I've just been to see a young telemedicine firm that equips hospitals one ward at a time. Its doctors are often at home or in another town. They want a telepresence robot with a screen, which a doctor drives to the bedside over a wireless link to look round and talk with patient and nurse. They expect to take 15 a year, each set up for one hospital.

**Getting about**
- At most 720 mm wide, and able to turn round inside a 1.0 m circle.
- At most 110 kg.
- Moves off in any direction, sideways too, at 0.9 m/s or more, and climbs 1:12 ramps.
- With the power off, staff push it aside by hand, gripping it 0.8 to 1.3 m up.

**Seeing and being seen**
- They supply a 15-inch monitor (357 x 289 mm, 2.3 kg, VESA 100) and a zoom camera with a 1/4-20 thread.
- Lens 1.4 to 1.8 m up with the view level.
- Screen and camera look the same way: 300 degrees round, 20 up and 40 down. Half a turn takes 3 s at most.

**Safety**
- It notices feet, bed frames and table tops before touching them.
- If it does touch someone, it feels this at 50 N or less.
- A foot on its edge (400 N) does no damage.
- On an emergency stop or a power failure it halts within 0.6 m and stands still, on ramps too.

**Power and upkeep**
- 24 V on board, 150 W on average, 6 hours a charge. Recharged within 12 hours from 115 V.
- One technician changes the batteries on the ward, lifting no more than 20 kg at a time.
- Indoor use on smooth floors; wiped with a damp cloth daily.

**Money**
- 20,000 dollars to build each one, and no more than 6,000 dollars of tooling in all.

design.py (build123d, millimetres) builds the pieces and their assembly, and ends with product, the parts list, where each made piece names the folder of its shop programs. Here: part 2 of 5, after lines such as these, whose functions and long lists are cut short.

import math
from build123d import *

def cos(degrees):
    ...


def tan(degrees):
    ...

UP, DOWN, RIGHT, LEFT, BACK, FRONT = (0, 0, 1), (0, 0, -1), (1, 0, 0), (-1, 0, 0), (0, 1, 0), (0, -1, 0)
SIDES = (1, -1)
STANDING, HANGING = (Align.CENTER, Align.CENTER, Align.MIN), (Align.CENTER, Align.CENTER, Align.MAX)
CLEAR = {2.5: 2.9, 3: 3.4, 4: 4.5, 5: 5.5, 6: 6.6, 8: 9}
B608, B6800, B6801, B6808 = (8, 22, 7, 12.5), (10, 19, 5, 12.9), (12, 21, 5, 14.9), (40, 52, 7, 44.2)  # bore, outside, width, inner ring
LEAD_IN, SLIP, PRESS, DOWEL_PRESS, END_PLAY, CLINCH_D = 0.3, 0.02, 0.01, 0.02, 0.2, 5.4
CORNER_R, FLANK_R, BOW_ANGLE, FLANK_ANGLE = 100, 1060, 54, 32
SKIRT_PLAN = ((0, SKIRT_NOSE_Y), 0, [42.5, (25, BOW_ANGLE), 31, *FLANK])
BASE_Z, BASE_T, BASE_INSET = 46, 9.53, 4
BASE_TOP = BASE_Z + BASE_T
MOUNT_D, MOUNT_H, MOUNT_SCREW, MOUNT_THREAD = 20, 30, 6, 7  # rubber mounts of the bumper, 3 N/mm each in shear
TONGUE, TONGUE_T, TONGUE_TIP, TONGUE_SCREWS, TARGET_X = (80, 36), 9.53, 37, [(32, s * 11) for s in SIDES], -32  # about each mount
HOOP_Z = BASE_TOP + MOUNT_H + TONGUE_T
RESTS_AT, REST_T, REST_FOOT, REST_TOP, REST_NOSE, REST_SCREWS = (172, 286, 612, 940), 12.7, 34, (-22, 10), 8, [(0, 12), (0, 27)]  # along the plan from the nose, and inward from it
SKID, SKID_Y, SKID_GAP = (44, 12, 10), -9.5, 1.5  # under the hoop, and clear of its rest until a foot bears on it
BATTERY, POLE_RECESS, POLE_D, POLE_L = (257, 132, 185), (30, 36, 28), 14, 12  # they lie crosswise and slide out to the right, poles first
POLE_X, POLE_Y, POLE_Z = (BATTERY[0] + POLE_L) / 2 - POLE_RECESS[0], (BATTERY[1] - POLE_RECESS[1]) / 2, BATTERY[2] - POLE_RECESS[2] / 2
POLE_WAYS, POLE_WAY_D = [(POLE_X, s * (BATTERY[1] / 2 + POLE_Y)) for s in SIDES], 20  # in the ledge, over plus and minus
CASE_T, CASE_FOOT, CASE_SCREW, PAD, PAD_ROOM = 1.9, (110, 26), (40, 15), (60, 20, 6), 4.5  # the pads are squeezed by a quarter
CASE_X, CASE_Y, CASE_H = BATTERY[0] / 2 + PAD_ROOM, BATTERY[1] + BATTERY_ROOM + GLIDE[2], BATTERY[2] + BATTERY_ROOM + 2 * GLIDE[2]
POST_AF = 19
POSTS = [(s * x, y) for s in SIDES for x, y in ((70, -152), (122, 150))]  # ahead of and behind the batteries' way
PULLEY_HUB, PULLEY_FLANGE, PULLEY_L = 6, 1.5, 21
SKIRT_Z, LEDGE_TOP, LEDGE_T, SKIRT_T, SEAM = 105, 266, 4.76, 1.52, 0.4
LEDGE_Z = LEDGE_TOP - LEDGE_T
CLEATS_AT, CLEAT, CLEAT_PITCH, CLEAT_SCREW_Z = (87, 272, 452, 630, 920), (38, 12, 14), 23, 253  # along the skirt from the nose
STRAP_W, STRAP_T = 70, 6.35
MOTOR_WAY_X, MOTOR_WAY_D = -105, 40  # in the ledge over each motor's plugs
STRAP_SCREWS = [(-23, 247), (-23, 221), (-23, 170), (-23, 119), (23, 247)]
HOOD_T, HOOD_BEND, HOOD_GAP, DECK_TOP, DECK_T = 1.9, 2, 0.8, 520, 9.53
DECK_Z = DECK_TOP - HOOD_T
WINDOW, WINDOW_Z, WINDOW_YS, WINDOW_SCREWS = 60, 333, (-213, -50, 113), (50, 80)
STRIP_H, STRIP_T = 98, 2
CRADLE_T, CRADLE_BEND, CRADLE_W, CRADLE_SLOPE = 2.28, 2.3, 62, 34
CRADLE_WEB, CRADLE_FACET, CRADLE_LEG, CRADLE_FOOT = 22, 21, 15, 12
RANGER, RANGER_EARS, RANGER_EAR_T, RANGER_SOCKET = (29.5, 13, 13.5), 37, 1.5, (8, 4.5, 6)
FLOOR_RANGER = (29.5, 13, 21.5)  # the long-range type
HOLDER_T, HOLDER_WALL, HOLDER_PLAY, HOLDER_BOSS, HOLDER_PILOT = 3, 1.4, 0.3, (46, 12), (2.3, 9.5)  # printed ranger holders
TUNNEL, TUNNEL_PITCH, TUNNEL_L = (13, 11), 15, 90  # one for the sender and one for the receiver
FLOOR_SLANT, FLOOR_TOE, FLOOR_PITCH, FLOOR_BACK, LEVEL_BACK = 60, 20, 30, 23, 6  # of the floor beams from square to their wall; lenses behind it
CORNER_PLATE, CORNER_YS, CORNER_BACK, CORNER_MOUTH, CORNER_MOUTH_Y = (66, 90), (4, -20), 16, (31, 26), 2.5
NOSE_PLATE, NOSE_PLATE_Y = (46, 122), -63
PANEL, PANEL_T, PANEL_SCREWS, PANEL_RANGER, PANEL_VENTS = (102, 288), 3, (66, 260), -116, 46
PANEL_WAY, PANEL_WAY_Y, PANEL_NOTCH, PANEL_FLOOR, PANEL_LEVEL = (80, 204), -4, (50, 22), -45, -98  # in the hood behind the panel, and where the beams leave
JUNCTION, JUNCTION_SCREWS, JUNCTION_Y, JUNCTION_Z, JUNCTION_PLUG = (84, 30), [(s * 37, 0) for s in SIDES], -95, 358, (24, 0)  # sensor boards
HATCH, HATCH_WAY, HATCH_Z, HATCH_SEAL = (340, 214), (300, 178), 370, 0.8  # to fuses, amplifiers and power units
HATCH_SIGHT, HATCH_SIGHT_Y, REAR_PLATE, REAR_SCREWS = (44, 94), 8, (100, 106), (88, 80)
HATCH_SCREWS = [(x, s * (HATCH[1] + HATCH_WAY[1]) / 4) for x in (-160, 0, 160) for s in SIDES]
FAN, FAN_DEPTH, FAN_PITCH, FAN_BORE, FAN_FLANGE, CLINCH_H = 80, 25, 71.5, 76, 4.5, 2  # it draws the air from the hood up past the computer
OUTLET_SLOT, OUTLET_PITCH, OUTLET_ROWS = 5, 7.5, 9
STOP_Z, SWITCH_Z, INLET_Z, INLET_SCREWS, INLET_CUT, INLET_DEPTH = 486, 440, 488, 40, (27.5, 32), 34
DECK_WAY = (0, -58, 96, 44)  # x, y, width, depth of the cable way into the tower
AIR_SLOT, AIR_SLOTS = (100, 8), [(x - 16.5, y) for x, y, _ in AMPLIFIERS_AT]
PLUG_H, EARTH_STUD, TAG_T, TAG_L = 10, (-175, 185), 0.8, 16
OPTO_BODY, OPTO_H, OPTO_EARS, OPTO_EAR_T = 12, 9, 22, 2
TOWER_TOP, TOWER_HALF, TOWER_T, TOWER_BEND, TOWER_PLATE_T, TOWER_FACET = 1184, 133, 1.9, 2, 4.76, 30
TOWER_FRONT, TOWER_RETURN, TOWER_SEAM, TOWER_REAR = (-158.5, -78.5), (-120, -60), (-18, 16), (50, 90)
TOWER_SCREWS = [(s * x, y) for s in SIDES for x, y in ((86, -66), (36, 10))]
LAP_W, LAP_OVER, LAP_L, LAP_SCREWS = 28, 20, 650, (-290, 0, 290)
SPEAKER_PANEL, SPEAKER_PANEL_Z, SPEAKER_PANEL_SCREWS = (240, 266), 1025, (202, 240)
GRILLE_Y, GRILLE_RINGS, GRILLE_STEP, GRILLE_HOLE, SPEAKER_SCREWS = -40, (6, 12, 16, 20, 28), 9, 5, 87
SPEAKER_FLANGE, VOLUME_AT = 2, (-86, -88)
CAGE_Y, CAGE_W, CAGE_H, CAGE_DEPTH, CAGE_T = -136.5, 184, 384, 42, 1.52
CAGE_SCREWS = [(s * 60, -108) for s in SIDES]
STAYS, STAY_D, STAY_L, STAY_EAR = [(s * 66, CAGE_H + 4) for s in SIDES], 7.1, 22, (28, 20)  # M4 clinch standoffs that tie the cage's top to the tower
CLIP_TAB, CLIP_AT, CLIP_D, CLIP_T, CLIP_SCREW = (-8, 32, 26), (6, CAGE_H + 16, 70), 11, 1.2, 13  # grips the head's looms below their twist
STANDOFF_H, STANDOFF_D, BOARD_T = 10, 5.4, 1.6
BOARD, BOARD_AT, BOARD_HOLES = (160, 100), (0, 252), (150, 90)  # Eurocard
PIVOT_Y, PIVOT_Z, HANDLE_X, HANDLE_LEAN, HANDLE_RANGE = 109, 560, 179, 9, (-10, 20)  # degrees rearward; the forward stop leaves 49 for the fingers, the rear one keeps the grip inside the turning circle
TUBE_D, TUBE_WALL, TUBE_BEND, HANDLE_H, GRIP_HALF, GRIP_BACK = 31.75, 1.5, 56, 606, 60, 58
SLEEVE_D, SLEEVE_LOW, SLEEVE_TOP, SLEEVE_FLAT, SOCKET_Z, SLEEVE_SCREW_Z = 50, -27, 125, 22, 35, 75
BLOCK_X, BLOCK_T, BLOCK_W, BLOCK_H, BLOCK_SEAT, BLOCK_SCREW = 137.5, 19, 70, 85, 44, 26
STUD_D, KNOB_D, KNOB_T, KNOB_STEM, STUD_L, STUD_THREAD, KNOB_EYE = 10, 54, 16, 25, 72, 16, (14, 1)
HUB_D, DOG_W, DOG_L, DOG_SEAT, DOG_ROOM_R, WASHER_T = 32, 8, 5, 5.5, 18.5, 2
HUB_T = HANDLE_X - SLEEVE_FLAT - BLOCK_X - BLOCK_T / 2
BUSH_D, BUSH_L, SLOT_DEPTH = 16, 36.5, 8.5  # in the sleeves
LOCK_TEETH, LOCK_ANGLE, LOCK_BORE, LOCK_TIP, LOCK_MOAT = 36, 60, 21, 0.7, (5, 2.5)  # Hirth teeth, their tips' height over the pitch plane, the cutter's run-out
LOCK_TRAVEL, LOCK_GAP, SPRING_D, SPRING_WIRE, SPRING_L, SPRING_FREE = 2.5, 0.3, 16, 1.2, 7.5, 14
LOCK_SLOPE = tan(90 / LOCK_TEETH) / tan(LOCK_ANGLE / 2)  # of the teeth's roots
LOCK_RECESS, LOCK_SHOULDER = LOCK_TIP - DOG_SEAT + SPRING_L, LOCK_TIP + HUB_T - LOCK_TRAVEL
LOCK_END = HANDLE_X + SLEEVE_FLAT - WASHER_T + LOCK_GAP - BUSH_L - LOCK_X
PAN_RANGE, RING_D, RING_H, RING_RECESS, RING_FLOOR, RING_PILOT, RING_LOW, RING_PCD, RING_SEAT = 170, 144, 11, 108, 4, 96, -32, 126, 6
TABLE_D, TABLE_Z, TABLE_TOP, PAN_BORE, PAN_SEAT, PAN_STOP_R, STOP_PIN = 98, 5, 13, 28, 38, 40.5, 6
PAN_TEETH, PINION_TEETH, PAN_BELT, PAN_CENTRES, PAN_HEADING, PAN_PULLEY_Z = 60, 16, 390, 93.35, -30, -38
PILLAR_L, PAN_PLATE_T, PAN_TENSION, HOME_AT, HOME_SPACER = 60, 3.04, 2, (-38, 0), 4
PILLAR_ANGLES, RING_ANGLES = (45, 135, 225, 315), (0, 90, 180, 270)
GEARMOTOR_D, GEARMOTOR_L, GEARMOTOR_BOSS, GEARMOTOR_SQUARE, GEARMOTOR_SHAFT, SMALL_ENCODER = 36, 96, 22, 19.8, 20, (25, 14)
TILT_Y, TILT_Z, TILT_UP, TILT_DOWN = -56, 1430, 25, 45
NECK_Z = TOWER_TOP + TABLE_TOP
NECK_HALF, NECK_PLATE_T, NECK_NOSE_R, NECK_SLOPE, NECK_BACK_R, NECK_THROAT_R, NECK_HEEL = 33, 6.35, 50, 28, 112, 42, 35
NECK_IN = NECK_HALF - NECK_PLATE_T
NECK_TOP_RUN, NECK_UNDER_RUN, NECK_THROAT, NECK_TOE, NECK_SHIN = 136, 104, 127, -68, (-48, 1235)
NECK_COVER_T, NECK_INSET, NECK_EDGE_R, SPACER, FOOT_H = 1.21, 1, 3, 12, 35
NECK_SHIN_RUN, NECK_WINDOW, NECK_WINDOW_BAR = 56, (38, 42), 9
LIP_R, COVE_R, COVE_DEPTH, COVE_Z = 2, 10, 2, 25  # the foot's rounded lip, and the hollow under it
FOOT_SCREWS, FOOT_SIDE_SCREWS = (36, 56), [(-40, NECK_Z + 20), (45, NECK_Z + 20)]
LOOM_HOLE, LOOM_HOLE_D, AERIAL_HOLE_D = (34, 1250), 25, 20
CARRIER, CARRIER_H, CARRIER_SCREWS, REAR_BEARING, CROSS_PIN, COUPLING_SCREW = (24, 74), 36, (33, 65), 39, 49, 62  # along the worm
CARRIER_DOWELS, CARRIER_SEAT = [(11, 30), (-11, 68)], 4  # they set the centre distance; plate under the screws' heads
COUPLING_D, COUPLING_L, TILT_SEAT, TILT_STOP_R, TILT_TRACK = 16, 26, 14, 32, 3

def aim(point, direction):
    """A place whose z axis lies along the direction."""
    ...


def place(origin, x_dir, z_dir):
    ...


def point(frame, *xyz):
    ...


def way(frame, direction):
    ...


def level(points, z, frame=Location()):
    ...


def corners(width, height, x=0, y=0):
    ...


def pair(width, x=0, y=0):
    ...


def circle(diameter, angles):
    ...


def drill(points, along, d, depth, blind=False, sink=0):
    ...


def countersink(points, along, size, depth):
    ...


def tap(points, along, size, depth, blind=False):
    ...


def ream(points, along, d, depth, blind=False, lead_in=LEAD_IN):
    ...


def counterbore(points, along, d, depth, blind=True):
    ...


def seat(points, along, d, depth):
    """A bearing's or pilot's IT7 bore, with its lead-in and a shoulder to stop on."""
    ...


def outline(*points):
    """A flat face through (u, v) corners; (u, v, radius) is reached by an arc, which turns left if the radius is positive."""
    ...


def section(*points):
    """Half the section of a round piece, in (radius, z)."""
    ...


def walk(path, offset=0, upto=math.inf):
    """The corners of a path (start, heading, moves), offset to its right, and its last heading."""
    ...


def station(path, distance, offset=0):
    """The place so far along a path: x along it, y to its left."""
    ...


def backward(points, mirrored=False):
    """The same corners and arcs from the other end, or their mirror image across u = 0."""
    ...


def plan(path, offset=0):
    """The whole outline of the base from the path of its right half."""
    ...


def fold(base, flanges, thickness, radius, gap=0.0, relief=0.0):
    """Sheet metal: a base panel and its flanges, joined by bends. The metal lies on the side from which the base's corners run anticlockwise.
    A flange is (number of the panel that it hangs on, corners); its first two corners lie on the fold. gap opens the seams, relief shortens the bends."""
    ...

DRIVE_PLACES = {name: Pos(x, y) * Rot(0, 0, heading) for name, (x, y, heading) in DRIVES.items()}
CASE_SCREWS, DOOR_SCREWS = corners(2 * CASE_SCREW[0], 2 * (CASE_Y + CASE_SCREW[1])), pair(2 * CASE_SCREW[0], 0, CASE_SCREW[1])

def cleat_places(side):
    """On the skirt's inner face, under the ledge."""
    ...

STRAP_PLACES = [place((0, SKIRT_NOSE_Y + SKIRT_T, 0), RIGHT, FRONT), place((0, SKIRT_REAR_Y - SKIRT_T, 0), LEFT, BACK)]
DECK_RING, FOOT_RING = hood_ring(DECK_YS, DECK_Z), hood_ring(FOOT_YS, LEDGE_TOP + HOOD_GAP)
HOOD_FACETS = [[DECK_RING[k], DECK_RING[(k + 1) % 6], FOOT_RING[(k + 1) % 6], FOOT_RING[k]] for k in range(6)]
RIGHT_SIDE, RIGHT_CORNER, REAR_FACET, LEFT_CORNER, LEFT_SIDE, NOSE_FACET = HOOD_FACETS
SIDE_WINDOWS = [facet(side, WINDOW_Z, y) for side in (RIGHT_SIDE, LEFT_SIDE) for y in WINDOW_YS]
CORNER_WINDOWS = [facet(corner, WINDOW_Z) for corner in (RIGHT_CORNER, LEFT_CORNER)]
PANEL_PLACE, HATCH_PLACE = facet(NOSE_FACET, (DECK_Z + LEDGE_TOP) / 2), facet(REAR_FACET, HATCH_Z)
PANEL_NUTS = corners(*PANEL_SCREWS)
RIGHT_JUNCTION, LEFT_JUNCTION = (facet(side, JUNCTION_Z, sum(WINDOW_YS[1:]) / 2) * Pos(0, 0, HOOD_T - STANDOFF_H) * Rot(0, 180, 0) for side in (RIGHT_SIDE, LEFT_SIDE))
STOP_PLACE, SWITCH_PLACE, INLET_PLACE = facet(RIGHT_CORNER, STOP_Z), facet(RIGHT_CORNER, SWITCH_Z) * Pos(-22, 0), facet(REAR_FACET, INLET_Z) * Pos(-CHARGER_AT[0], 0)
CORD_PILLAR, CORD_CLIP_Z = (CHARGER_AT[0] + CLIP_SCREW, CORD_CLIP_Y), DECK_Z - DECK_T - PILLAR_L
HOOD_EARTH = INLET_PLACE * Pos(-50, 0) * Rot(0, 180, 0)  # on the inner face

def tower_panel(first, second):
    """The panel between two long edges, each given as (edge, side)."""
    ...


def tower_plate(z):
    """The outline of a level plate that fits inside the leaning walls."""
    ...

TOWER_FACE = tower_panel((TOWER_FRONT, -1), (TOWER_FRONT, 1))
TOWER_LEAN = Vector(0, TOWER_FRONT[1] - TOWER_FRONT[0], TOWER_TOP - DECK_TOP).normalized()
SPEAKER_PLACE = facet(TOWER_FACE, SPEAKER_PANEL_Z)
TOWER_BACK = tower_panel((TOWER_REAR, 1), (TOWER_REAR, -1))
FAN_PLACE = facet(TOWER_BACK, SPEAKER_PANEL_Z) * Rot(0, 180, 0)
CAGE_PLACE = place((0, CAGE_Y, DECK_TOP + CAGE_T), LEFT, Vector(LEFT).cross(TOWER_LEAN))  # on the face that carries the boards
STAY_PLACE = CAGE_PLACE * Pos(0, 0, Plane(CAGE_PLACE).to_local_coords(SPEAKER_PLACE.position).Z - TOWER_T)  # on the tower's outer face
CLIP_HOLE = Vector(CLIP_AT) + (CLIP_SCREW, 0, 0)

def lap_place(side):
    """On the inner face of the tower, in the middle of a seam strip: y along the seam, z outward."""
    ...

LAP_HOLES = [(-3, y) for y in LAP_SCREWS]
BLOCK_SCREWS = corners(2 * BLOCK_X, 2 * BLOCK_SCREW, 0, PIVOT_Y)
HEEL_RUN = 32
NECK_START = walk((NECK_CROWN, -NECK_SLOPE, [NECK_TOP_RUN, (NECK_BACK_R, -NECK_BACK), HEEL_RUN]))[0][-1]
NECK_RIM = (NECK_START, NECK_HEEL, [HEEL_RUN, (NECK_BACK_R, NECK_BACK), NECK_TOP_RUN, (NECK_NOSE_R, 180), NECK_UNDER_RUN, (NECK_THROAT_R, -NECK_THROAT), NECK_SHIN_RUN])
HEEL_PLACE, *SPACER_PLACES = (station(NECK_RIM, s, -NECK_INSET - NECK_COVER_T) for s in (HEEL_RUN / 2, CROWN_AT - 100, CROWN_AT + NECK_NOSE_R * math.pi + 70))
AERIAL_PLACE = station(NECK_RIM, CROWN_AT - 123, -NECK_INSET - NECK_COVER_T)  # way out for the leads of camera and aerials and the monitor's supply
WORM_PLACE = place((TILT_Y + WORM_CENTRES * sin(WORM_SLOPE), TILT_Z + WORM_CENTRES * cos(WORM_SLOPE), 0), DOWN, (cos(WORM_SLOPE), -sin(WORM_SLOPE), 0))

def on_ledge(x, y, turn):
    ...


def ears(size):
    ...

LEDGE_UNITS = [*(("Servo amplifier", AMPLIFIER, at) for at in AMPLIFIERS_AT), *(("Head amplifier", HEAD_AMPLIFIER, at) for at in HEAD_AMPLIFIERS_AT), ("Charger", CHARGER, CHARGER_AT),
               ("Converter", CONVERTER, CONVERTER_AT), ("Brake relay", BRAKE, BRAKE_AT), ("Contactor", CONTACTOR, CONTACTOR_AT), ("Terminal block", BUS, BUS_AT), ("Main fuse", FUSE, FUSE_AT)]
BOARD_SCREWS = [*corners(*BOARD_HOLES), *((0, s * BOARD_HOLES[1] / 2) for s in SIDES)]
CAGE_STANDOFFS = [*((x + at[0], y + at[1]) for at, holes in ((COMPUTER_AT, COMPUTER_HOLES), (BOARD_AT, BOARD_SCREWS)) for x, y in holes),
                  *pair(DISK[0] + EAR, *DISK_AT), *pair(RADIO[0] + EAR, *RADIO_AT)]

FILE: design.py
def make_bumper_tongue():
    """Carries the hoop on a rubber mount."""
    with BuildPart() as tongue:
        with BuildSketch():
            with Locations((TONGUE_TIP, 0)):
                RectangleRounded(*TONGUE, 5, align=(Align.MAX, Align.CENTER))
        extrude(amount=TONGUE_T)
        drill([(0, 0, TONGUE_T)], DOWN, CLEAR[MOUNT_SCREW], TONGUE_T)
        ream([(TARGET_X, 0, TONGUE_T)], DOWN, 4 - DOWEL_PRESS, TONGUE_T)
        tap(level(TONGUE_SCREWS, TONGUE_T), DOWN, 4, TONGUE_T)
    return tongue.part


def make_bumper_rest():
    """Reaches out from the base plate's edge and takes a foot's weight on the hoop, wherever this has slid to.."""
    top, (tip, heel) = HOOP_Z - SKID[2] - SKID_GAP - BASE_TOP, REST_TOP
    with BuildPart() as rest:
        with BuildSketch(Plane.YZ) as sketch:
            Polygon((BASE_INSET, 0), (REST_FOOT, 0), (REST_FOOT, top - REST_NOSE), (heel, top), (tip, top), (tip, top - REST_NOSE), align=None)
            fillet([v for v in sketch.vertices() if v.Y > 1], 1.5)
        extrude(amount=REST_T / 2, both=True)
        tap(level(REST_SCREWS, 0), UP, 5, 13, blind=True)
    return rest.part


def make_bumper_skid():
    """Bonded under the hoop."""
    with BuildPart() as skid:
        with BuildSketch():
            RectangleRounded(*SKID[:2], 2)
        extrude(amount=-SKID[2])
        chamfer(skid.edges().group_by(Axis.Z)[0], 1)
    return skid.part


def case_foot(y, side):
    half, end = CASE_FOOT[0] / 2, y + side * CASE_FOOT[1]
    return [(-half, y, 0), (half, y, 0), (half, end, 0), (-half, end, 0)]


def make_battery_case():
    """A tunnel, open to both sides."""
    x, y, h = CASE_X - 1, CASE_Y, CASE_H
    walls = [(0, [(-x, s * y, h), (x, s * y, h), (x, s * y, 0), (-x, s * y, 0)]) for s in SIDES]
    with BuildPart() as case:
        fold([(-x, -y, h), (x, -y, h), (x, y, h), (-x, y, h)], walls + [(k, case_foot(s * y, s)) for k, s in enumerate(SIDES, 1)], CASE_T, 2)
        with BuildSketch(Plane.XY.offset(h)):  # way for the poles
            with Locations((POLE_X - 16, 0)):
                RectangleRounded(x, 2 * (y - 6), 8, align=(Align.MIN, Align.CENTER))
        extrude(amount=CASE_T, mode=Mode.SUBTRACT)
        drill(level(CASE_SCREWS, CASE_T), DOWN, CLEAR[5] + 0.5, CASE_T)
    return case.part


def make_battery_door():
    """Its inner face is y = 0. It passes under the skirt cleats."""
    with BuildPart() as door:
        fold([(CASE_Y, 0, 0), (-CASE_Y, 0, 0), (-CASE_Y, 0, BATTERY[2]), (CASE_Y, 0, BATTERY[2])], [(0, case_foot(0, 1))], CASE_T, 2)
        with BuildSketch(Plane.XZ):  # vents at the upper corners
            with Locations(*pair(220, 0, BATTERY[2] - 14)), GridLocations(16, 0, 2, 1):
                RectangleRounded(9, 12, 1.5)
        extrude(amount=-CASE_T, mode=Mode.SUBTRACT)
        drill(level(DOOR_SCREWS, CASE_T), DOWN, CLEAR[5], CASE_T)
    return door.part


def hexagon_post(length):
    with BuildPart() as post:
        with BuildSketch():
            RegularPolygon(POST_AF / 2, 6, major_radius=False)
        extrude(amount=length)
        tap([(0, 0, 0)], UP, 8, 21, blind=True)
        tap([(0, 0, length)], DOWN, 8, 21, blind=True)
    return post.part


def make_lower_post():
    return hexagon_post(LEDGE_Z - BASE_TOP)


def make_upper_post():
    return hexagon_post(DECK_Z - DECK_T - LEDGE_TOP)


def make_ledge():
    with BuildPart() as ledge:
        with BuildSketch():
            add(plan(SKIRT_PLAN, -SKIRT_T - 0.5))
            with Locations(*POLE_WAYS):
                Circle(POLE_WAY_D / 2, mode=Mode.SUBTRACT)
            with Locations(*AIR_SLOTS):  # cool air rises past the amplifiers
                SlotOverall(*AIR_SLOT, rotation=90, mode=Mode.SUBTRACT)
            with Locations(*(at * Pos(MOTOR_WAY_X, 0) for at in DRIVE_PLACES.values())):
                Circle(MOTOR_WAY_D / 2, mode=Mode.SUBTRACT)
            with Locations(*POSTS):
                Circle(CLEAR[8] / 2, mode=Mode.SUBTRACT)
        extrude(amount=-LEDGE_T)
        tap([(*EARTH_STUD, 0), *(p for _, size, at in LEDGE_UNITS for p in level(ears(size), -LEDGE_TOP, on_ledge(*at)))], DOWN, 4, LEDGE_T)
        drill(level(JUNCTION_SCREWS, 0, Pos(0, JUNCTION_Y)), DOWN, STANDOFF_D, LEDGE_T)
    return ledge.part


def make_skirt_cleat():
    """Its face has the radius of the skirt's flank."""
    half, radius = CLEAT[0] / 2, FLANK_R - SKIRT_T
    sag = radius - math.sqrt(radius ** 2 - half ** 2)
    with BuildPart() as cleat:
        extrude(outline((-half, sag), (half, sag, radius), (half, CLEAT[1]), (-half, CLEAT[1])), -CLEAT[2])
        tap(level(pair(CLEAT_PITCH, 0, CLEAT[1]), CLEAT_SCREW_Z - LEDGE_Z), FRONT, 4, CLEAT[1])
    return cleat.part


def make_seam_strap():
    with BuildPart() as strap:
        with Locations((0, LEDGE_Z)):
            Box(STRAP_W, LEDGE_Z - SKIRT_Z - 2, STRAP_T, align=(Align.CENTER, Align.MAX, Align.MAX))
        tap(level(STRAP_SCREWS, 0), DOWN, 4, STRAP_T)
    return strap.part


def skirt_screws(side):
    """The middle of each screw's seat on one skirt, and the way that it goes in."""
    cleats = [(p, way(at, BACK)) for at in cleat_places(side) for p in level(pair(CLEAT_PITCH, 0, -SKIRT_T), CLEAT_SCREW_Z - LEDGE_Z, at)]
    return cleats + [(p, way(at, DOWN)) for at in STRAP_PLACES for p in level(STRAP_SCREWS, SKIRT_T, at) if p.X * side > 0]


def skirt(side):
    outer, inner = ([(SEAM, run[0][1]), *run[1:], (SEAM, run[-1][1])] for run in (walk(SKIRT_PLAN, offset)[0] for offset in (0, -SKIRT_T)))
    strip = outer + backward(inner)
    with BuildPart() as panel:
        extrude(Pos(0, 0, SKIRT_Z) * outline(*(strip if side > 0 else backward(strip, mirrored=True))), LEDGE_TOP - SKIRT_Z)
        with Locations(*(aim(p, along) for p, along in skirt_screws(side))):
            Cylinder(2.7, 4 * SKIRT_T, mode=Mode.SUBTRACT)
    return panel.part


def make_right_skirt():
    return skirt(1)


def make_left_skirt():
    return skirt(-1)


def make_deck_plate():
    """Carries tower and handle under the hood."""
    right = [(78, -170), (126, -146), (128, -104), (110, -76), (138, -2), (176, 60), (176, 108), (150, 116), (150, 166)]
    with BuildPart() as plate:
        with BuildSketch() as sketch:
            add(outline(*right, *backward(right, mirrored=True)))
            fillet(sketch.vertices(), 8)
            with Locations(DECK_WAY[:2]):
                RectangleRounded(*DECK_WAY[2:], 12, mode=Mode.SUBTRACT)
            with Locations((0, 69)):
                RectangleRounded(200, 90, 20, mode=Mode.SUBTRACT)
        extrude(amount=-DECK_T)
        countersink(level(POSTS, 0), DOWN, 8, DECK_T)
        tap(level(TOWER_SCREWS + BLOCK_SCREWS, 0), DOWN, 6, DECK_T)
        tap(level(CAGE_SCREWS, 0), DOWN, 5, DECK_T)
        countersink([(*CORD_PILLAR, 0)], DOWN, 4, DECK_T)
    return plate.part


# ---------------------------------------------------------------- hood

def make_hood():
    # The six corner seams are welded and ground; they are drawn as the open gaps before welding
    windows = SIDE_WINDOWS + CORNER_WINDOWS
    with BuildPart() as hood:
        fold(DECK_RING, [(0, f) for f in HOOD_FACETS], HOOD_T, HOOD_BEND, gap=0.2, relief=1)
        with BuildSketch(*map(Plane, windows)):
            RectangleRounded(WINDOW, WINDOW, 3)
        with BuildSketch(Plane(PANEL_PLACE)):
            with Locations((0, PANEL_WAY_Y)):
                RectangleRounded(*PANEL_WAY, 3)
            with Locations((0, PANEL_RANGER + 1)):
                RectangleRounded(*PANEL_NOTCH, 1)
            with Locations(*PANEL_NUTS):
                Circle(CLINCH_D / 2)  # M4 clinch nuts
        with BuildSketch(Plane(HATCH_PLACE)):
            RectangleRounded(*HATCH_WAY, 12)
            with Locations(*HATCH_SCREWS):
                Circle(CLINCH_D / 2)
        with BuildSketch(*(Plane(at).offset(HOOD_T - STANDOFF_H) for at in (RIGHT_JUNCTION, LEFT_JUNCTION))):
            with Locations(*JUNCTION_SCREWS):
                Circle(STANDOFF_D / 2)  # M3 clinch standoffs, behind the strips
        with BuildSketch(Plane(STOP_PLACE)):
            Circle(22.3 / 2)  # IEC 60947-5-1 panel hole
        with BuildSketch(Plane(SWITCH_PLACE)):
            Circle(6.5 / 2)
        with BuildSketch(Plane(INLET_PLACE)):
            RectangleRounded(*INLET_CUT, 2)  # IEC 60320 C14 with fuse drawer
        with BuildSketch(Plane.XY.offset(DECK_Z)):
            with Locations(DECK_WAY[:2]):
                RectangleRounded(DECK_WAY[2] + 8, DECK_WAY[3] + 8, 16)
            with Locations(*TOWER_SCREWS, *BLOCK_SCREWS, *CAGE_SCREWS):
                Circle(3.5)
        extrude(amount=HOOD_T + 1, both=True, mode=Mode.SUBTRACT)
        for at in windows:
            drill(level(corners(*WINDOW_SCREWS), HOOD_T, at), way(at, DOWN), CLEAR[2.5] + 0.3, HOOD_T)
        drill(level(pair(INLET_SCREWS), HOOD_T, INLET_PLACE), way(INLET_PLACE, DOWN), CLEAR[3], HOOD_T)
        drill([HOOD_EARTH.position], way(HOOD_EARTH, DOWN), CLEAR[4], HOOD_T)
    return hood.part


def sensor_glass(polygon, windows, margins):
    """A dark, infrared-clear pane over some windows; its ends follow the facet's creases."""
    flat = Plane(windows[0])
    a, b, c, d = (flat.to_local_coords(Vector(p)) for p in polygon)

    def end(top, foot, v, margin):
        return (foot.X + (top.X - foot.X) * (v - foot.Y) / (top.Y - foot.Y) + margin, v)

    half = STRIP_H / 2
    with BuildPart() as pane:
        with BuildSketch() as sketch:
            add(outline(end(a, d, -half, margins[0]), end(b, c, -half, -margins[1]), end(b, c, half, -margins[1]), end(a, d, half, margins[0])))
            fillet(sketch.vertices(), 2)
            with Locations(*((flat.to_local_coords(at.position).X, 0) for at in windows)), GridLocations(*WINDOW_SCREWS, 2, 2):
                Circle(CLEAR[3] / 2, mode=Mode.SUBTRACT)  # wide, so that the pane can grow with heat
        extrude(amount=STRIP_T)
    return pane.part


def make_sensor_strip():
    return sensor_glass(RIGHT_SIDE, SIDE_WINDOWS[:3], (14, 6))


def make_corner_window():
    blank = sensor_glass(RIGHT_CORNER, CORNER_WINDOWS[:1], (4, 4))
    with BuildPart() as pane:
        add(blank)
        with BuildSketch():  # the floor beam has a pane of its own
            with Locations((0, CORNER_MOUTH_Y)):
                RectangleRounded(*CORNER_MOUTH, 2)
        extrude(amount=STRIP_T, mode=Mode.SUBTRACT)
    return pane.part


def make_vent_panel():
    with BuildPart() as panel:
        with BuildSketch():
            RectangleRounded(*PANEL, 7)
            with GridLocations(*PANEL_SCREWS, 2, 2):
                Circle(CLEAR[4] / 2, mode=Mode.SUBTRACT)
            with Locations(*pair(RANGER_EARS, 0, PANEL_RANGER)):
                Circle(CLEAR[2.5] / 2, mode=Mode.SUBTRACT)
            with Locations((0, PANEL_VENTS)), GridLocations(17, 13, 5, 8):
                Circle(2.5, mode=Mode.SUBTRACT)
        extrude(amount=PANEL_T)
    return panel.part


def make_service_hatch():
    """Closed sheet metal, with a window that the rear ranger holder closes."""
    with BuildPart() as hatch:
        with BuildSketch():
            RectangleRounded(*HATCH, 7)
            with Locations(*HATCH_SCREWS):
                Circle(2.5, mode=Mode.SUBTRACT)
            with Locations((0, HATCH_SIGHT_Y)):
                RectangleRounded(*HATCH_SIGHT, 3, mode=Mode.SUBTRACT)
                with GridLocations(*REAR_SCREWS, 2, 2):
                    Circle(CLEAR[2.5] / 2, mode=Mode.SUBTRACT)
        extrude(amount=HOOD_T)
    return hatch.part


CRADLE_PATH = ((0, 0), 0, [CRADLE_WEB / 2, (CRADLE_BEND, CRADLE_SLOPE), CRADLE_FACET, (CRADLE_BEND, 90 - CRADLE_SLOPE), CRADLE_LEG, (CRADLE_BEND + CRADLE_T, -90), CRADLE_FOOT])
CRADLE_DEPTH = walk(CRADLE_PATH)[0][-1][1]
CRADLE_SIDE = station(CRADLE_PATH, CRADLE_WEB / 2 + CRADLE_BEND * math.radians(CRADLE_SLOPE) + CRADLE_FACET / 2 + 1)
CRADLE_SEATS = [turn * at * place((0, 0, 0), UP, BACK) for turn, at in ((Rot(), CRADLE_SIDE), (Rot(0, 180, 0), CRADLE_SIDE), (Rot(), Pos()))]
LOOK_DOWN, LOOK_UP, LOOK_LEVEL = CRADLE_SEATS
CRADLE_PLACE = place((0, 0, -CRADLE_DEPTH), BACK, RIGHT)  # behind a window
CLUSTERS = [(at, (LOOK_UP if k % 3 == 1 else LOOK_DOWN, LOOK_LEVEL)) for k, at in enumerate(SIDE_WINDOWS)]


def make_sensor_cradle():
    """Has seats that look down, up and level through one window."""
    face, back = (walk(CRADLE_PATH, offset)[0][1:] for offset in (0, CRADLE_T))
    half = back + backward(face)
    with BuildPart() as cradle:
        extrude(outline(*half, *backward(half, mirrored=True)), CRADLE_W / 2, both=True)
        with BuildSketch(*map(Plane, CRADLE_SEATS)):
            RectangleRounded(RANGER_SOCKET[0] + 1, RANGER_SOCKET[1] + 1, 0.6)
        extrude(amount=-CRADLE_T, mode=Mode.SUBTRACT)
        tap([(x, CRADLE_DEPTH, z) for z, x in corners(*WINDOW_SCREWS)], FRONT, 2.5, CRADLE_T)
        for at in CRADLE_SEATS:
            tap(level(pair(RANGER_EARS), -CRADLE_T, at), way(at, UP), 2.5, CRADLE_T)
    return cradle.part


def sight(size, y, slant, back, toe=0, pane=0):
    """A ranger's size, its place behind a wall whose inner face is z = 0, and the thickness of its own pane. Its beam leaves at y, slanted down from the wall's normal."""
    return size, Pos(0, y) * Rot(slant, 0, 0) * Rot(0, toe, 0) * Pos(0, 0, -back - size[2]), pane


def wall_lean(at):
    return math.degrees(math.asin(way(at, UP).Z))


def floor_fan(y, pane=0):
    """Three beams, which meet the floor about 0.5 m beyond the bumper, at about half of their range."""
    return [sight(FLOOR_RANGER, y + k * FLOOR_PITCH, FLOOR_SLANT, FLOOR_BACK, toe, pane) for k, toe in enumerate((FLOOR_TOE, -FLOOR_TOE, 0), -1)]


CORNER_LEAN = wall_lean(CORNER_WINDOWS[0])
CORNER_SIGHTS = [sight(RANGER, CORNER_YS[0], CORNER_LEAN + CRADLE_SLOPE, CORNER_BACK, pane=STRIP_T), sight(RANGER, CORNER_YS[1], CORNER_LEAN, LEVEL_BACK)]
NOSE_SIGHTS = [*floor_fan(PANEL_FLOOR), sight(RANGER, PANEL_LEVEL, wall_lean(PANEL_PLACE), LEVEL_BACK)]
UPWARD_SIGHT = sight(RANGER, PANEL_RANGER, 0, 1.2)  # for table tops and bed frames
REAR_SIGHTS = floor_fan(HATCH_SIGHT_Y + 2, STRIP_T)


def ranger_holder(sights, *plates):
    """Each ranger goes into its pocket from behind. Sender and receiver have a tunnel each right up to the wall, so neither pane nor dust leads light across."""
    rim = 2 * (HOLDER_PLAY + HOLDER_WALL)
    with BuildPart() as holder:
        for (width, height, _), at, _ in sights:
            with Locations(at * Pos(0, 0, RANGER_EAR_T)):
                Box(HOLDER_BOSS[0], height + rim, HOLDER_BOSS[1], align=STANDING)
                Box(width + rim, height + rim, TUNNEL_L, align=STANDING)
        split(bisect_by=Plane.XY, keep=Keep.BOTTOM)
        for plate in plates:
            add(plate)
        for (width, height, depth), at, pane in sights:
            with Locations(at):
                Box(width + 2 * HOLDER_PLAY, height + 2 * HOLDER_PLAY, depth + END_PLAY + pane, align=STANDING, mode=Mode.SUBTRACT)
                with GridLocations(TUNNEL_PITCH, 0, 2, 1):
                    Box(*TUNNEL, TUNNEL_L, align=STANDING, mode=Mode.SUBTRACT)
            drill(level(pair(RANGER_EARS), RANGER_EAR_T, at), way(at, UP), *HOLDER_PILOT, blind=True)
    return holder.part


def holder_plate(size, screws, y=0, z=0):
    with BuildPart() as plate:
        with BuildSketch(Plane((0, y, z))):
            RectangleRounded(*size, 4)
            with GridLocations(*screws, 2, 2):
                Circle(CLEAR[2.5] / 2, mode=Mode.SUBTRACT)
        extrude(amount=-HOLDER_T)
    return plate.part


def make_corner_holder():
    """Makes up for the corner's lean: one beam dips as those at the sides do, one is level. Its spigot fills the hood's window.."""
    with BuildPart() as spigot:
        with BuildSketch():
            RectangleRounded(WINDOW - 1, WINDOW - 1, 3)
        extrude(amount=-HOOD_T)
    return ranger_holder(CORNER_SIGHTS, spigot.part, holder_plate(CORNER_PLATE, WINDOW_SCREWS, z=-HOOD_T))


def make_nose_holder():
    """The screws of the upward ranger draw it against the vent panel.."""
    blank = ranger_holder([*NOSE_SIGHTS, UPWARD_SIGHT], Pos(0, NOSE_PLATE_Y, -HOLDER_T) * make_pad((*NOSE_PLATE, HOLDER_T)))
    with BuildPart() as holder:
        add(blank)
        drill(level(pair(RANGER_EARS, 0, PANEL_RANGER), 0), DOWN, CLEAR[2.5], RANGER[2])
    return holder.part


def make_rear_holder():
    """Its tunnels drain outward.."""
    return ranger_holder(REAR_SIGHTS, holder_plate(REAR_PLATE, REAR_SCREWS, HATCH_SIGHT_Y))


def make_ranger_pane():
    """Seals a pair of open tunnels, close before the lenses and square to the beam.."""
    with BuildPart() as pane:
        with BuildSketch():
            Rectangle(*RANGER[:2])
        extrude(amount=STRIP_T)
    return pane.part


# ---------------------------------------------------------------- tower

def make_tower_shell():
    returns = [(0, tower_panel((TOWER_FRONT, s), (TOWER_RETURN, s))) for s in SIDES]
    facets = [(k, tower_panel((TOWER_RETURN, s), (TOWER_SEAM, s))) for k, s in enumerate(SIDES, 1)]
    with BuildPart() as shell:
        fold(TOWER_FACE, returns + facets, TOWER_T, TOWER_BEND)
        with BuildSketch(Plane(SPEAKER_PLACE)):
            RectangleRounded(SPEAKER_PANEL[0] - 36, SPEAKER_PANEL[1] - 52, 8)
            with GridLocations(*SPEAKER_PANEL_SCREWS, 2, 2):
                Circle(CLINCH_D / 2)  # M4 clinch nuts
        with BuildSketch(*(Plane(lap_place(s)) for s in SIDES)):
            with Locations(*LAP_HOLES):
                Circle(CLINCH_D / 2)
        with BuildSketch(Plane(STAY_PLACE)):  # behind the speaker panel
            with Locations(*STAYS):
                Circle(STAY_D / 2)
        extrude(amount=TOWER_T + 1, both=True, mode=Mode.SUBTRACT)
    return shell.part


def make_tower_cover():
    edge = tuple(y + SEAM for y in TOWER_SEAM)
    with BuildPart() as cover:
        fold(TOWER_BACK, [(0, tower_panel((TOWER_REAR, s), (edge, s))) for s in SIDES], TOWER_T, TOWER_BEND)
        with BuildSketch(Plane(FAN_PLACE)):  # the fan's outlet
            for row in GridLocations(0, OUTLET_PITCH, 1, OUTLET_ROWS).local_locations:
                with Locations(row):
                    SlotOverall(math.sqrt(FAN_BORE ** 2 - 4 * row.position.Y ** 2) - 4, OUTLET_SLOT)
            with GridLocations(FAN_PITCH, FAN_PITCH, 2, 2):
                Circle(CLEAR[4] / 2)
        extrude(amount=TOWER_T + 1, both=True, mode=Mode.SUBTRACT)
    return cover.part


def make_seam_strip():
    with BuildPart() as strip:
        with BuildSketch():
            RectangleRounded(LAP_W, LAP_L, 2)
            with Locations(*LAP_HOLES):
                Circle(2.5, mode=Mode.SUBTRACT)
        extrude(amount=TOWER_T)
    return strip.part


def make_tower_foot():
    with BuildPart() as foot:
        with BuildSketch():
            add(tower_plate(DECK_TOP))
            with Locations((0, CAGE_Y + CAGE_DEPTH / 2 + 2)):
                RectangleRounded(CAGE_W + 12, CAGE_DEPTH + 18, 4, mode=Mode.SUBTRACT)
            with Locations((DECK_WAY[0], DECK_WAY[1] - 15)):
                RectangleRounded(DECK_WAY[2] + 8, DECK_WAY[3] + 38, 16, mode=Mode.SUBTRACT)
            with Locations(*TOWER_SCREWS):
                Circle(CLEAR[6] / 2, mode=Mode.SUBTRACT)
        extrude(amount=TOWER_PLATE_T)
    return foot.part


def make_tower_top():
    turn = Rot(0, 0, PAN_HEADING)
    with BuildPart() as top:
        with BuildSketch():
            add(tower_plate(TOWER_TOP - TOWER_PLATE_T))
            Circle(RING_PILOT / 2 + 0.3, mode=Mode.SUBTRACT)
            with Locations(*level(circle(RING_PCD, PILLAR_ANGLES), 0, turn)):
                Circle(2.4, mode=Mode.SUBTRACT)
        extrude(amount=-TOWER_PLATE_T)
        tap(level(circle(RING_PCD, RING_ANGLES), 0, turn), DOWN, 4, TOWER_PLATE_T)
    return top.part


def make_speaker_panel():
    with BuildPart() as panel:
        with BuildSketch():
            RectangleRounded(*SPEAKER_PANEL, 3)
            with Locations(*corners(*SPEAKER_PANEL_SCREWS), *corners(SPEAKER_SCREWS, SPEAKER_SCREWS, 0, GRILLE_Y)):
                Circle(CLEAR[4] / 2, mode=Mode.SUBTRACT)
            with Locations(VOLUME_AT):
                Circle(7.5 / 2, mode=Mode.SUBTRACT)
            with Locations((0, GRILLE_Y)):
                Circle(GRILLE_HOLE / 2, mode=Mode.SUBTRACT)
                for ring, count in enumerate(GRILLE_RINGS, 1):
                    with PolarLocations(ring * GRILLE_STEP, count, 90):
                        Circle(GRILLE_HOLE / 2, mode=Mode.SUBTRACT)
        extrude(amount=TOWER_T)
    return panel.part

def make_card_cage():
    """The boards' face is z = 0 and y runs up it."""
    x, foot = CAGE_W / 2, Vector(0, TOWER_LEAN.Y, TOWER_LEAN.Z) * CAGE_DEPTH
    walls = [(0, [(s * x, 12, 0), (s * x, CAGE_H, 0), (s * x, CAGE_H, CAGE_DEPTH), (s * x, 12, CAGE_DEPTH)]) for s in SIDES]
    a, b = Vector(8 - x, 0, 0), Vector(x - 8, 0, 0)
    c, d, out, up = Vector(CLIP_TAB[0], CAGE_H), Vector(CLIP_TAB[1], CAGE_H), Vector(0, 0, CLIP_AT[2]), Vector(0, CLIP_TAB[2])
    tab = [(0, [c, d, d + out, c + out]), (1, [c + out, d + out, d + out + up, c + out + up])]
    with BuildPart() as cage:
        fold([(-x, 0, 0), (-x, CAGE_H, 0), (x, CAGE_H, 0), (x, 0, 0)], [*tab, (0, [a, b, b + foot, a + foot]), *walls], CAGE_T, 2)
        with BuildSketch():
            with Locations(*STAYS):
                RectangleRounded(*STAY_EAR, 3)
                Circle(CLEAR[4] / 2 + 0.5, mode=Mode.SUBTRACT)
        extrude(amount=-CAGE_T)
        with BuildSketch():
            with Locations(*CAGE_STANDOFFS):
                Circle(STANDOFF_D / 2)  # M3 clinch standoffs
        extrude(amount=-CAGE_T, mode=Mode.SUBTRACT)
        with BuildSketch(Plane.YZ):
            with Locations((CAGE_H / 2, CAGE_DEPTH / 2 + 3)), GridLocations(20, 0, 16, 1):
                SlotOverall(22, 7, rotation=90)
        extrude(amount=x + 2 * CAGE_T, both=True, mode=Mode.SUBTRACT)
        drill(level(CAGE_SCREWS, DECK_TOP + CAGE_T, CAGE_PLACE.inverse()), way(CAGE_PLACE.inverse(), DOWN), CLEAR[5], CAGE_T)
        drill([CLIP_HOLE], DOWN, CLINCH_D, CAGE_T)
    return cage.part


def bare_board(size, screws):
    with BuildPart() as board:
        with BuildSketch():
            Rectangle(*size)
            with Locations(*screws):
                Circle(1.6, mode=Mode.SUBTRACT)
        extrude(amount=BOARD_T)
    return board.part


def make_motion_board():
    return bare_board(BOARD, BOARD_SCREWS)


def make_sensor_board():
    """Eight rangers plug into it, and one ribbon goes on to the motion board."""
    return bare_board(JUNCTION, JUNCTION_SCREWS)


# ---------------------------------------------------------------- handle

HANDLE_LINE = [(HANDLE_X, 0, SOCKET_Z), (HANDLE_X, 0, HANDLE_H), (GRIP_HALF, GRIP_BACK, HANDLE_H), (-GRIP_HALF, GRIP_BACK, HANDLE_H), (-HANDLE_X, 0, HANDLE_H), (-HANDLE_X, 0, SOCKET_Z)]


def make_handle():
    with BuildPart() as handle:
        with BuildLine() as line:
            FilletPolyline(*HANDLE_LINE, radius=TUBE_BEND)
        with BuildSketch(Plane(HANDLE_LINE[0])):
            Circle(TUBE_D / 2)
            Circle(TUBE_D / 2 - TUBE_WALL, mode=Mode.SUBTRACT)
        sweep(path=line.wire())
    return handle.part


def make_sleeve_blank():
    r, socket = SLEEVE_D / 2, 16
    with BuildPart() as blank:
        revolve(section((0, SLEEVE_LOW), (r - 1, SLEEVE_LOW), (r, SLEEVE_LOW + 1), (r, SLEEVE_TOP - 1), (r - 1, SLEEVE_TOP), (socket + 1, SLEEVE_TOP), (socket, SLEEVE_TOP - 1),
                        (socket, SOCKET_Z), (0, SOCKET_Z)), Axis.Z)
    return blank.part


def make_handle_sleeve():
    """The flat at -x faces the pivot block."""
    blank = make_sleeve_blank()
    with BuildPart() as sleeve:
        add(blank)
        with Locations((-SLEEVE_FLAT - 5, 0), (SLEEVE_FLAT - WASHER_T + 5, 0)):
            Box(10, SLEEVE_D, HUB_D + 2, mode=Mode.SUBTRACT)
        with BuildSketch(Plane.YZ.offset(SLOT_DEPTH - SLEEVE_FLAT)):  # slot for the hub's dogs
            SlotCenterToCenter(HUB_D, DOG_W + 0.1, rotation=90)
        extrude(amount=-SLEEVE_D / 2, mode=Mode.SUBTRACT)
        drill([(SLEEVE_FLAT - WASHER_T, 0, 0)], LEFT, BUSH_D, 2 * SLEEVE_FLAT - WASHER_T)
        tap([(-SLEEVE_D / 2, 0, SLEEVE_SCREW_Z)], RIGHT, 6, 10)
    return sleeve.part


def pivot_block():
    """Drawn in (y, z) about the pivot."""
    foot = DECK_TOP - PIVOT_Z
    with BuildPart() as block:
        with BuildSketch():
            with Locations((0, foot)):
                RectangleRounded(BLOCK_W, BLOCK_H, 2, align=(Align.CENTER, Align.MIN))
        extrude(amount=BLOCK_T / 2, both=True)
        counterbore(level(pair(2 * BLOCK_SCREW, 0, foot + BLOCK_H), 0), FRONT, 11, BLOCK_H - BLOCK_SEAT)
        drill(level(pair(2 * BLOCK_SCREW, 0, foot), 0), BACK, CLEAR[6], BLOCK_SEAT)
    return block.part


def lock_groove():
    """The V between two Hirth teeth, along +x; their pitch plane is z = 0."""
    root, start, half = Vector(1, 0, -LOCK_SLOPE), LOCK_BORE / 2 - 1, 3 * tan(LOCK_ANGLE / 2)
    return Solid.extrude(Plane(root * start, BACK, root) * outline((0, 0), (half, 3), (-half, 3)), root * (HUB_D / 2 + 0.5 - start))


def make_right_pivot_block():
    """Its ring of teeth locks the handle every 10 degrees."""
    blank, face = pivot_block(), BLOCK_T / 2
    with BuildPart() as block:
        add(blank)
        with BuildSketch(Plane.XY.offset(face)):
            Circle(HUB_D / 2 + LOCK_MOAT[0])
            Circle(HUB_D / 2, mode=Mode.SUBTRACT)
        extrude(amount=-LOCK_MOAT[1], mode=Mode.SUBTRACT)
        counterbore([(0, 0, face)], DOWN, LOCK_BORE, DOG_SEAT)
        with Locations((0, 0, face - LOCK_TIP)), PolarLocations(0, LOCK_TEETH, 180 / LOCK_TEETH - HANDLE_LEAN):
            add(lock_groove(), mode=Mode.SUBTRACT)
        tap([(0, 0, face - DOG_SEAT)], DOWN, STUD_D, BLOCK_T - DOG_SEAT)
    return block.part


def make_left_pivot_block():
    """The friction hub's dogs swing in its pocket, whose flanks are the handle's stops."""
    blank, half = pivot_block(), (HANDLE_RANGE[1] - HANDLE_RANGE[0]) / 2
    apex, far = (DOG_W / 2 + 0.1) / cos(half), 4 * DOG_ROOM_R
    with BuildPart() as block:
        add(blank)
        with BuildSketch(Plane.XY.offset(-BLOCK_T / 2).rotated((0, 0, half - HANDLE_LEAN - HANDLE_RANGE[1]))) as pocket:
            Circle(DOG_ROOM_R)
            with PolarLocations(0, 2):
                Polygon((apex, 0), (apex + far * tan(half), -far), (apex + far * tan(half), far), align=None, mode=Mode.SUBTRACT)
            fillet([v for v in pocket.vertices() if abs(v.Y) > 1], 2.5)
            Circle(STUD_D / 2 + 1)
        extrude(amount=DOG_SEAT, mode=Mode.SUBTRACT)
        tap([(0, 0, DOG_SEAT - BLOCK_T / 2)], UP, STUD_D, BLOCK_T - DOG_SEAT)
    return block.part


def make_lock_blank():
    r, bore = HUB_D / 2, STUD_D / 2 + 0.1
    with BuildPart() as blank:
        revolve(section((LOCK_BORE / 2, -LOCK_TIP), (r, -LOCK_TIP), (r, LOCK_END - 0.5), (r - 0.5, LOCK_END), (bore, LOCK_END), (bore, LOCK_RECESS), (LOCK_BORE / 2, LOCK_RECESS)), Axis.Z)
    return blank.part


def make_lock_hub():
    """Its dogs slide in the right sleeve: the knob drives its teeth into the block's, and the spring lifts them out.."""
    blank = make_lock_blank()
    with BuildPart() as hub:
        add(blank)
        with Locations(*((0, s * (DOG_W + HUB_D) / 2, LOCK_SHOULDER) for s in SIDES)):
            Box(HUB_D, HUB_D, LOCK_END, align=STANDING, mode=Mode.SUBTRACT)
        with Locations(Rot(180, 0, 0)), PolarLocations(0, LOCK_TEETH):
            add(lock_groove(), mode=Mode.SUBTRACT)
    return hub.part


def make_pivot_bush():
    """The sleeve's bearing on its stud."""
    with BuildPart() as bush:
        Cylinder(BUSH_D / 2 - 0.05, BUSH_L, align=STANDING)
        chamfer(bush.edges().sort_by(Axis.Z)[-1], 0.5)
        Hole(STUD_D / 2 + 0.1)
    return bush.part


def make_lock_spring():
    with BuildPart() as spring:
        Cylinder(SPRING_D / 2, SPRING_L, align=STANDING)
        Hole(SPRING_D / 2 - SPRING_WIRE)
    return spring.part


def make_hub_blank():
    with BuildPart() as blank:
        Cylinder(HUB_D / 2, HUB_T + 2 * DOG_L)
        chamfer(blank.edges().filter_by(GeomType.CIRCLE), 0.5)
        Hole(STUD_D / 2 + 0.1)
    return blank.part


def make_friction_hub():
    """Its dogs key it to the sleeve and meet the block's stops; its shoulder rubs on the block."""
    blank = make_hub_blank()
    with BuildPart() as hub:
        add(blank)
        with Locations(*((0, y, z) for y, z in corners(DOG_W + HUB_D, HUB_T + DOG_L))):
            Box(HUB_D, HUB_D, DOG_L, mode=Mode.SUBTRACT)
    return hub.part


def make_clamp_knob():
    """Its shoulder, at z = 0, presses washer, bush and lock hub against the pivot block."""
    r, top, relief = STUD_D / 2, KNOB_STEM + KNOB_T, STUD_THREAD - STUD_L
    with BuildPart() as knob:
        revolve(section((0, -STUD_L), (r - 1, -STUD_L), (r, 1 - STUD_L), (r, relief), (r - 1.1, relief), (r - 1.1, relief + 3), (r, relief + 3), (r, 0), (10, 0), (10, KNOB_STEM),
                        (KNOB_D / 2 - 3, KNOB_STEM), (KNOB_D / 2, KNOB_STEM + 3, 3), (KNOB_D / 2, top - 3), (KNOB_D / 2 - 3, top, 3), (0, top)), Axis.Z)
        with Locations((0, 0, top)):
            Hole(KNOB_EYE[0] / 2, KNOB_EYE[1])
    return knob.part


# ---------------------------------------------------------------- pan

def make_pan_ring_blank():
    r, seat_r, width = RING_D / 2, (B6808[1] - PRESS) / 2, B6808[2]  # 6808 bearings
    with BuildPart() as blank:
        revolve(section((seat_r + 0.5, RING_LOW), (32, RING_LOW), (33, RING_LOW + 1), (33, -6), (RING_PILOT / 2 - 1, -6), (RING_PILOT / 2, -5), (RING_PILOT / 2, 0), (r, 0), (r, RING_H - 1.5),
                        (r - 1.5, RING_H), (RING_RECESS / 2, RING_H), (RING_RECESS / 2, RING_FLOOR), (seat_r + 0.5, RING_FLOOR), (seat_r, RING_FLOOR - 0.5), (seat_r, RING_FLOOR - width),
                        (seat_r - 1.5, RING_FLOOR - width), (seat_r - 1.5, RING_LOW + width), (seat_r, RING_LOW + width), (seat_r, RING_LOW + 0.5)), Axis.Z)
    return blank.part


def make_pan_ring():
    blank = make_pan_ring_blank()
    ahead = 270 - PAN_HEADING
    travel = Edge.make_circle(PAN_STOP_R, start_angle=-PAN_RANGE - 1, end_angle=PAN_RANGE + 1).rotate(Axis.Z, ahead)
    with BuildPart() as ring:
        add(blank)
        with BuildSketch(Plane.XY.offset(RING_FLOOR)):  # the stop pin's track
            SlotArc(travel, STOP_PIN + 1.5)
        extrude(amount=-4, mode=Mode.SUBTRACT)
        screws = circle(RING_PCD, RING_ANGLES + PILLAR_ANGLES)
        counterbore(level(screws, RING_H), DOWN, 8, RING_H - RING_SEAT)
        drill(level(screws, RING_SEAT), DOWN, CLEAR[4], RING_SEAT)
    return ring.part


def make_pan_shaft_blank():
    """It slides through both bearings, so the neck lifts off once pulley and circlip are off."""
    r, bore, low = (B6808[0] - SLIP) / 2, PAN_BORE / 2, PAN_PULLEY_Z - PULLEY_L
    groove = [(r, RING_LOW - 1.85), (18.75, RING_LOW - 1.85), (18.75, RING_LOW), (r, RING_LOW)]  # DIN 471, 40 x 1.75
    with BuildPart() as blank:
        revolve(section((bore + 1, low), (PAN_SEAT / 2 - 0.5, low), (PAN_SEAT / 2 - SLIP / 2, low + 0.5), (PAN_SEAT / 2 - SLIP / 2, PAN_PULLEY_Z), (r - LEAD_IN, PAN_PULLEY_Z), (r, PAN_PULLEY_Z + LEAD_IN),
                        *groove, (r, RING_FLOOR), (21.8, RING_FLOOR), (21.8, TABLE_Z), (TABLE_D / 2, TABLE_Z), (TABLE_D / 2, TABLE_TOP - 1), (TABLE_D / 2 - 1, TABLE_TOP),
                        (17 - SLIP, TABLE_TOP), (17 - SLIP, TABLE_TOP + 2.5), (16.5, TABLE_TOP + 3), (bore + 1, TABLE_TOP + 3), (bore, TABLE_TOP + 2), (bore, low + 1)), Axis.Z)
    return blank.part


def make_pan_shaft():
    blank = make_pan_shaft_blank()
    with BuildPart() as shaft:
        add(blank)
        with Locations((0, PAN_SEAT / 2 - 1, PAN_PULLEY_Z - 0.5)):  # flat for the pulley's set screw
            Box(PAN_SEAT, 2, 7, align=(Align.CENTER, Align.MIN, Align.MAX), mode=Mode.SUBTRACT)
        countersink(level(corners(*FOOT_SCREWS), TABLE_Z), UP, 5, TABLE_TOP - TABLE_Z)
        ream([(0, -PAN_STOP_R, TABLE_TOP)], DOWN, STOP_PIN - DOWEL_PRESS, TABLE_TOP - TABLE_Z)
    return shaft.part


def make_pan_motor_plate():
    with BuildPart() as plate:
        with BuildSketch() as sketch:
            RectangleRounded(103, 103, 7)
            with Locations((PAN_CENTRES / 2, 0)):
                SlotCenterToCenter(PAN_CENTRES, 42)
            fillet([v for v in sketch.vertices() if abs(v.X - 51.5) < 0.01 and abs(v.Y) < 22], 20)
            Circle(22, mode=Mode.SUBTRACT)
            with Locations(*circle(RING_PCD, PILLAR_ANGLES)):  # the plate slides to tension the belt
                SlotCenterToCenter(PAN_TENSION, CLEAR[4], mode=Mode.SUBTRACT)
            with Locations((PAN_CENTRES, 0)):
                Circle(GEARMOTOR_BOSS / 2 + 0.25, mode=Mode.SUBTRACT)
            with Locations(HOME_AT):
                RectangleRounded(OPTO_BODY + 1, OPTO_BODY + 1, 1, mode=Mode.SUBTRACT)
        extrude(amount=PAN_PLATE_T)
        drill(level(corners(GEARMOTOR_SQUARE, GEARMOTOR_SQUARE, PAN_CENTRES), PAN_PLATE_T), DOWN, 3.2, PAN_PLATE_T)
        tap(level(pair(OPTO_EARS), PAN_PLATE_T, Pos(*HOME_AT) * Rot(0, 0, 90)), DOWN, 3, PAN_PLATE_T)
    return plate.part


# ---------------------------------------------------------------- neck and tilt gear

NECK_SCREWS = [*FOOT_SIDE_SCREWS, *(tuple(point(at, 0, SPACER / 2, 0))[:2] for at in SPACER_PLACES)]
GEAR_SCREWS, GEAR_DOWELS = ([tuple(point(WORM_PLACE, 0, *at))[:2] for at in spots] for spots in ([(0, z) for z in CARRIER_SCREWS], CARRIER_DOWELS))


def neck_plate(side):
    """Drawn in (y, z); the inner face is z = 0."""
    with BuildPart() as plate:
        with BuildSketch():
            heel = (NECK_START[0] - (NECK_START[1] - NECK_Z) / tan(NECK_HEEL), NECK_Z)
            add(outline(heel, *walk(NECK_RIM)[0][1:-1], NECK_SHIN, (NECK_TOE, NECK_Z)))
        extrude(amount=side * NECK_PLATE_T)
        fillet(plate.faces().sort_by(Axis((0, 0, 0), (0, 0, side)))[-1].edges(), NECK_EDGE_R)
        with BuildSketch(Plane((TILT_Y, TILT_Z, side * NECK_PLATE_T))):  # the stop pin's track, 2 degrees past the range
            SlotArc(Edge.make_circle(TILT_STOP_R, start_angle=178 - TILT_UP, end_angle=182 + TILT_DOWN), STOP_PIN + 1)
        extrude(amount=-side * TILT_TRACK, mode=Mode.SUBTRACT)
        seat([(TILT_Y, TILT_Z, 0)], (0, 0, side), B6801[1] - PRESS, B6801[2])  # 6801 bearing
        counterbore([(TILT_Y, TILT_Z, 0)], (0, 0, side), 17, NECK_PLATE_T, blind=False)
        countersink(level(NECK_SCREWS, side * NECK_PLATE_T), (0, 0, -side), 4, NECK_PLATE_T)
        counterbore(level(GEAR_SCREWS, side * NECK_PLATE_T), (0, 0, -side), 9, NECK_PLATE_T - CARRIER_SEAT)
        drill(level(GEAR_SCREWS, 0), (0, 0, side), CLEAR[4], NECK_PLATE_T)
        if side > 0:
            ream(level(GEAR_DOWELS, 0), UP, 4 - DOWEL_PRESS, NECK_PLATE_T)
        else:
            counterbore([(*LOOM_HOLE, 0)], DOWN, LOOM_HOLE_D, NECK_PLATE_T, blind=False)
    return plate.part


def make_right_neck_plate():
    return neck_plate(1)


def make_left_neck_plate():
    return neck_plate(-1)


def make_neck_foot():
    """Drawn in (y, z)."""
    top, heel = NECK_Z + FOOT_H, point(HEEL_PLACE, HEEL_RUN / 2 - 2, 0, 0)
    lean = (NECK_SHIN[0] - NECK_TOE) / (NECK_SHIN[1] - NECK_Z)
    with BuildPart() as foot:
        extrude(outline((NECK_TOE + NECK_INSET, NECK_Z), (heel.X - (heel.Y - NECK_Z) / tan(NECK_HEEL), NECK_Z), (heel.X, heel.Y), (heel.X, top), (NECK_TOE + NECK_INSET + FOOT_H * lean, top)), NECK_IN, both=True)
        fillet(foot.edges().filter_by(Axis.Z).sort_by(Axis.X)[:2], LIP_R)
        with Locations(Vector(NECK_TOE + NECK_INSET + COVE_Z * lean, NECK_Z + COVE_Z) + Vector(-1, lean).normalized() * (COVE_R - COVE_DEPTH)):
            Cylinder(COVE_R, 2 * NECK_IN, mode=Mode.SUBTRACT)
        seat([(0, NECK_Z, 0)], BACK, 34, 4)
        counterbore([(0, NECK_Z, 0)], BACK, PAN_BORE, FOOT_H, blind=False)
        tap([(y, NECK_Z, x) for x, y in corners(*FOOT_SCREWS)], BACK, 5, 13.5, blind=True)
        for side in SIDES:
            tap(level(FOOT_SIDE_SCREWS, side * NECK_IN), (0, 0, -side), 4, 11, blind=True)
        tap([HEEL_PLACE.position], way(HEEL_PLACE, BACK), 3, 8, blind=True)
    return foot.part


def make_neck_cover():
    outer, inner = (walk(NECK_RIM, -NECK_INSET - t)[0] for t in (0, NECK_COVER_T))
    with BuildPart() as cover:
        extrude(outline(*outer, *backward(inner)), NECK_IN - 0.4, both=True)
        with BuildSketch(Plane(station(NECK_RIM, math.inf, -NECK_INSET) * Plane.XZ.location)):  # the framed window over the foot
            with Locations((-NECK_WINDOW_BAR, 0)):
                RectangleRounded(*NECK_WINDOW, 2, align=(Align.MAX, Align.CENTER))
        extrude(amount=2 * NECK_COVER_T, both=True, mode=Mode.SUBTRACT)
        for at in (HEEL_PLACE, *SPACER_PLACES):
            drill([at.position], way(at, FRONT), CLEAR[3], NECK_COVER_T)
        drill([AERIAL_PLACE.position], way(AERIAL_PLACE, FRONT), AERIAL_HOLE_D, NECK_COVER_T)
    return cover.part


def make_neck_spacer():
    with BuildPart() as spacer:
        Box(SPACER, SPACER, 2 * NECK_IN)
        for side in SIDES:
            tap([(0, 0, side * NECK_IN)], (0, 0, -side), 4, 11, blind=True)
        tap([(0, -SPACER / 2, 0)], BACK, 3, SPACER)
    return spacer.part


def make_worm_carrier():
    """z is the worm's axis, from the mesh."""
    front, rear = CARRIER
    with BuildPart() as carrier:
        with Locations((0, 0, front)):
            Box(2 * NECK_IN, CARRIER_H, rear - front, align=STANDING)
        seat([(0, 0, rear)], DOWN, GEARMOTOR_BOSS, 4)
        counterbore([(0, 0, rear)], DOWN, 20, rear - REAR_BEARING - B6800[2])
        seat([(0, 0, REAR_BEARING + B6800[2])], DOWN, B6800[1] - PRESS, B6800[2])  # 6800 bearings
        seat([(0, 0, front)], UP, B6800[1] + SLIP / 2, B6800[2])  # this one slides in with the worm
        counterbore([(0, 0, REAR_BEARING)], DOWN, 16, REAR_BEARING - front, blind=False)
        counterbore(level(corners(GEARMOTOR_SQUARE, GEARMOTOR_SQUARE), front), UP, 6, (rear - front) / 2)
        drill(level(corners(GEARMOTOR_SQUARE, GEARMOTOR_SQUARE), rear), DOWN, CLEAR[3], (rear - front) / 2)
        drill([(0, CARRIER_H / 2, z) for z in (CROSS_PIN, COUPLING_SCREW)], FRONT, 6, CARRIER_H)  # ways for the punch and the key
        for side in SIDES:
            tap([(side * NECK_IN, 0, z) for z in CARRIER_SCREWS], (-side, 0, 0), 4, 11, blind=True)
        ream([(-NECK_IN, *at) for at in CARRIER_DOWELS], RIGHT, 4 + SLIP, 7, blind=True)
    return carrier.part
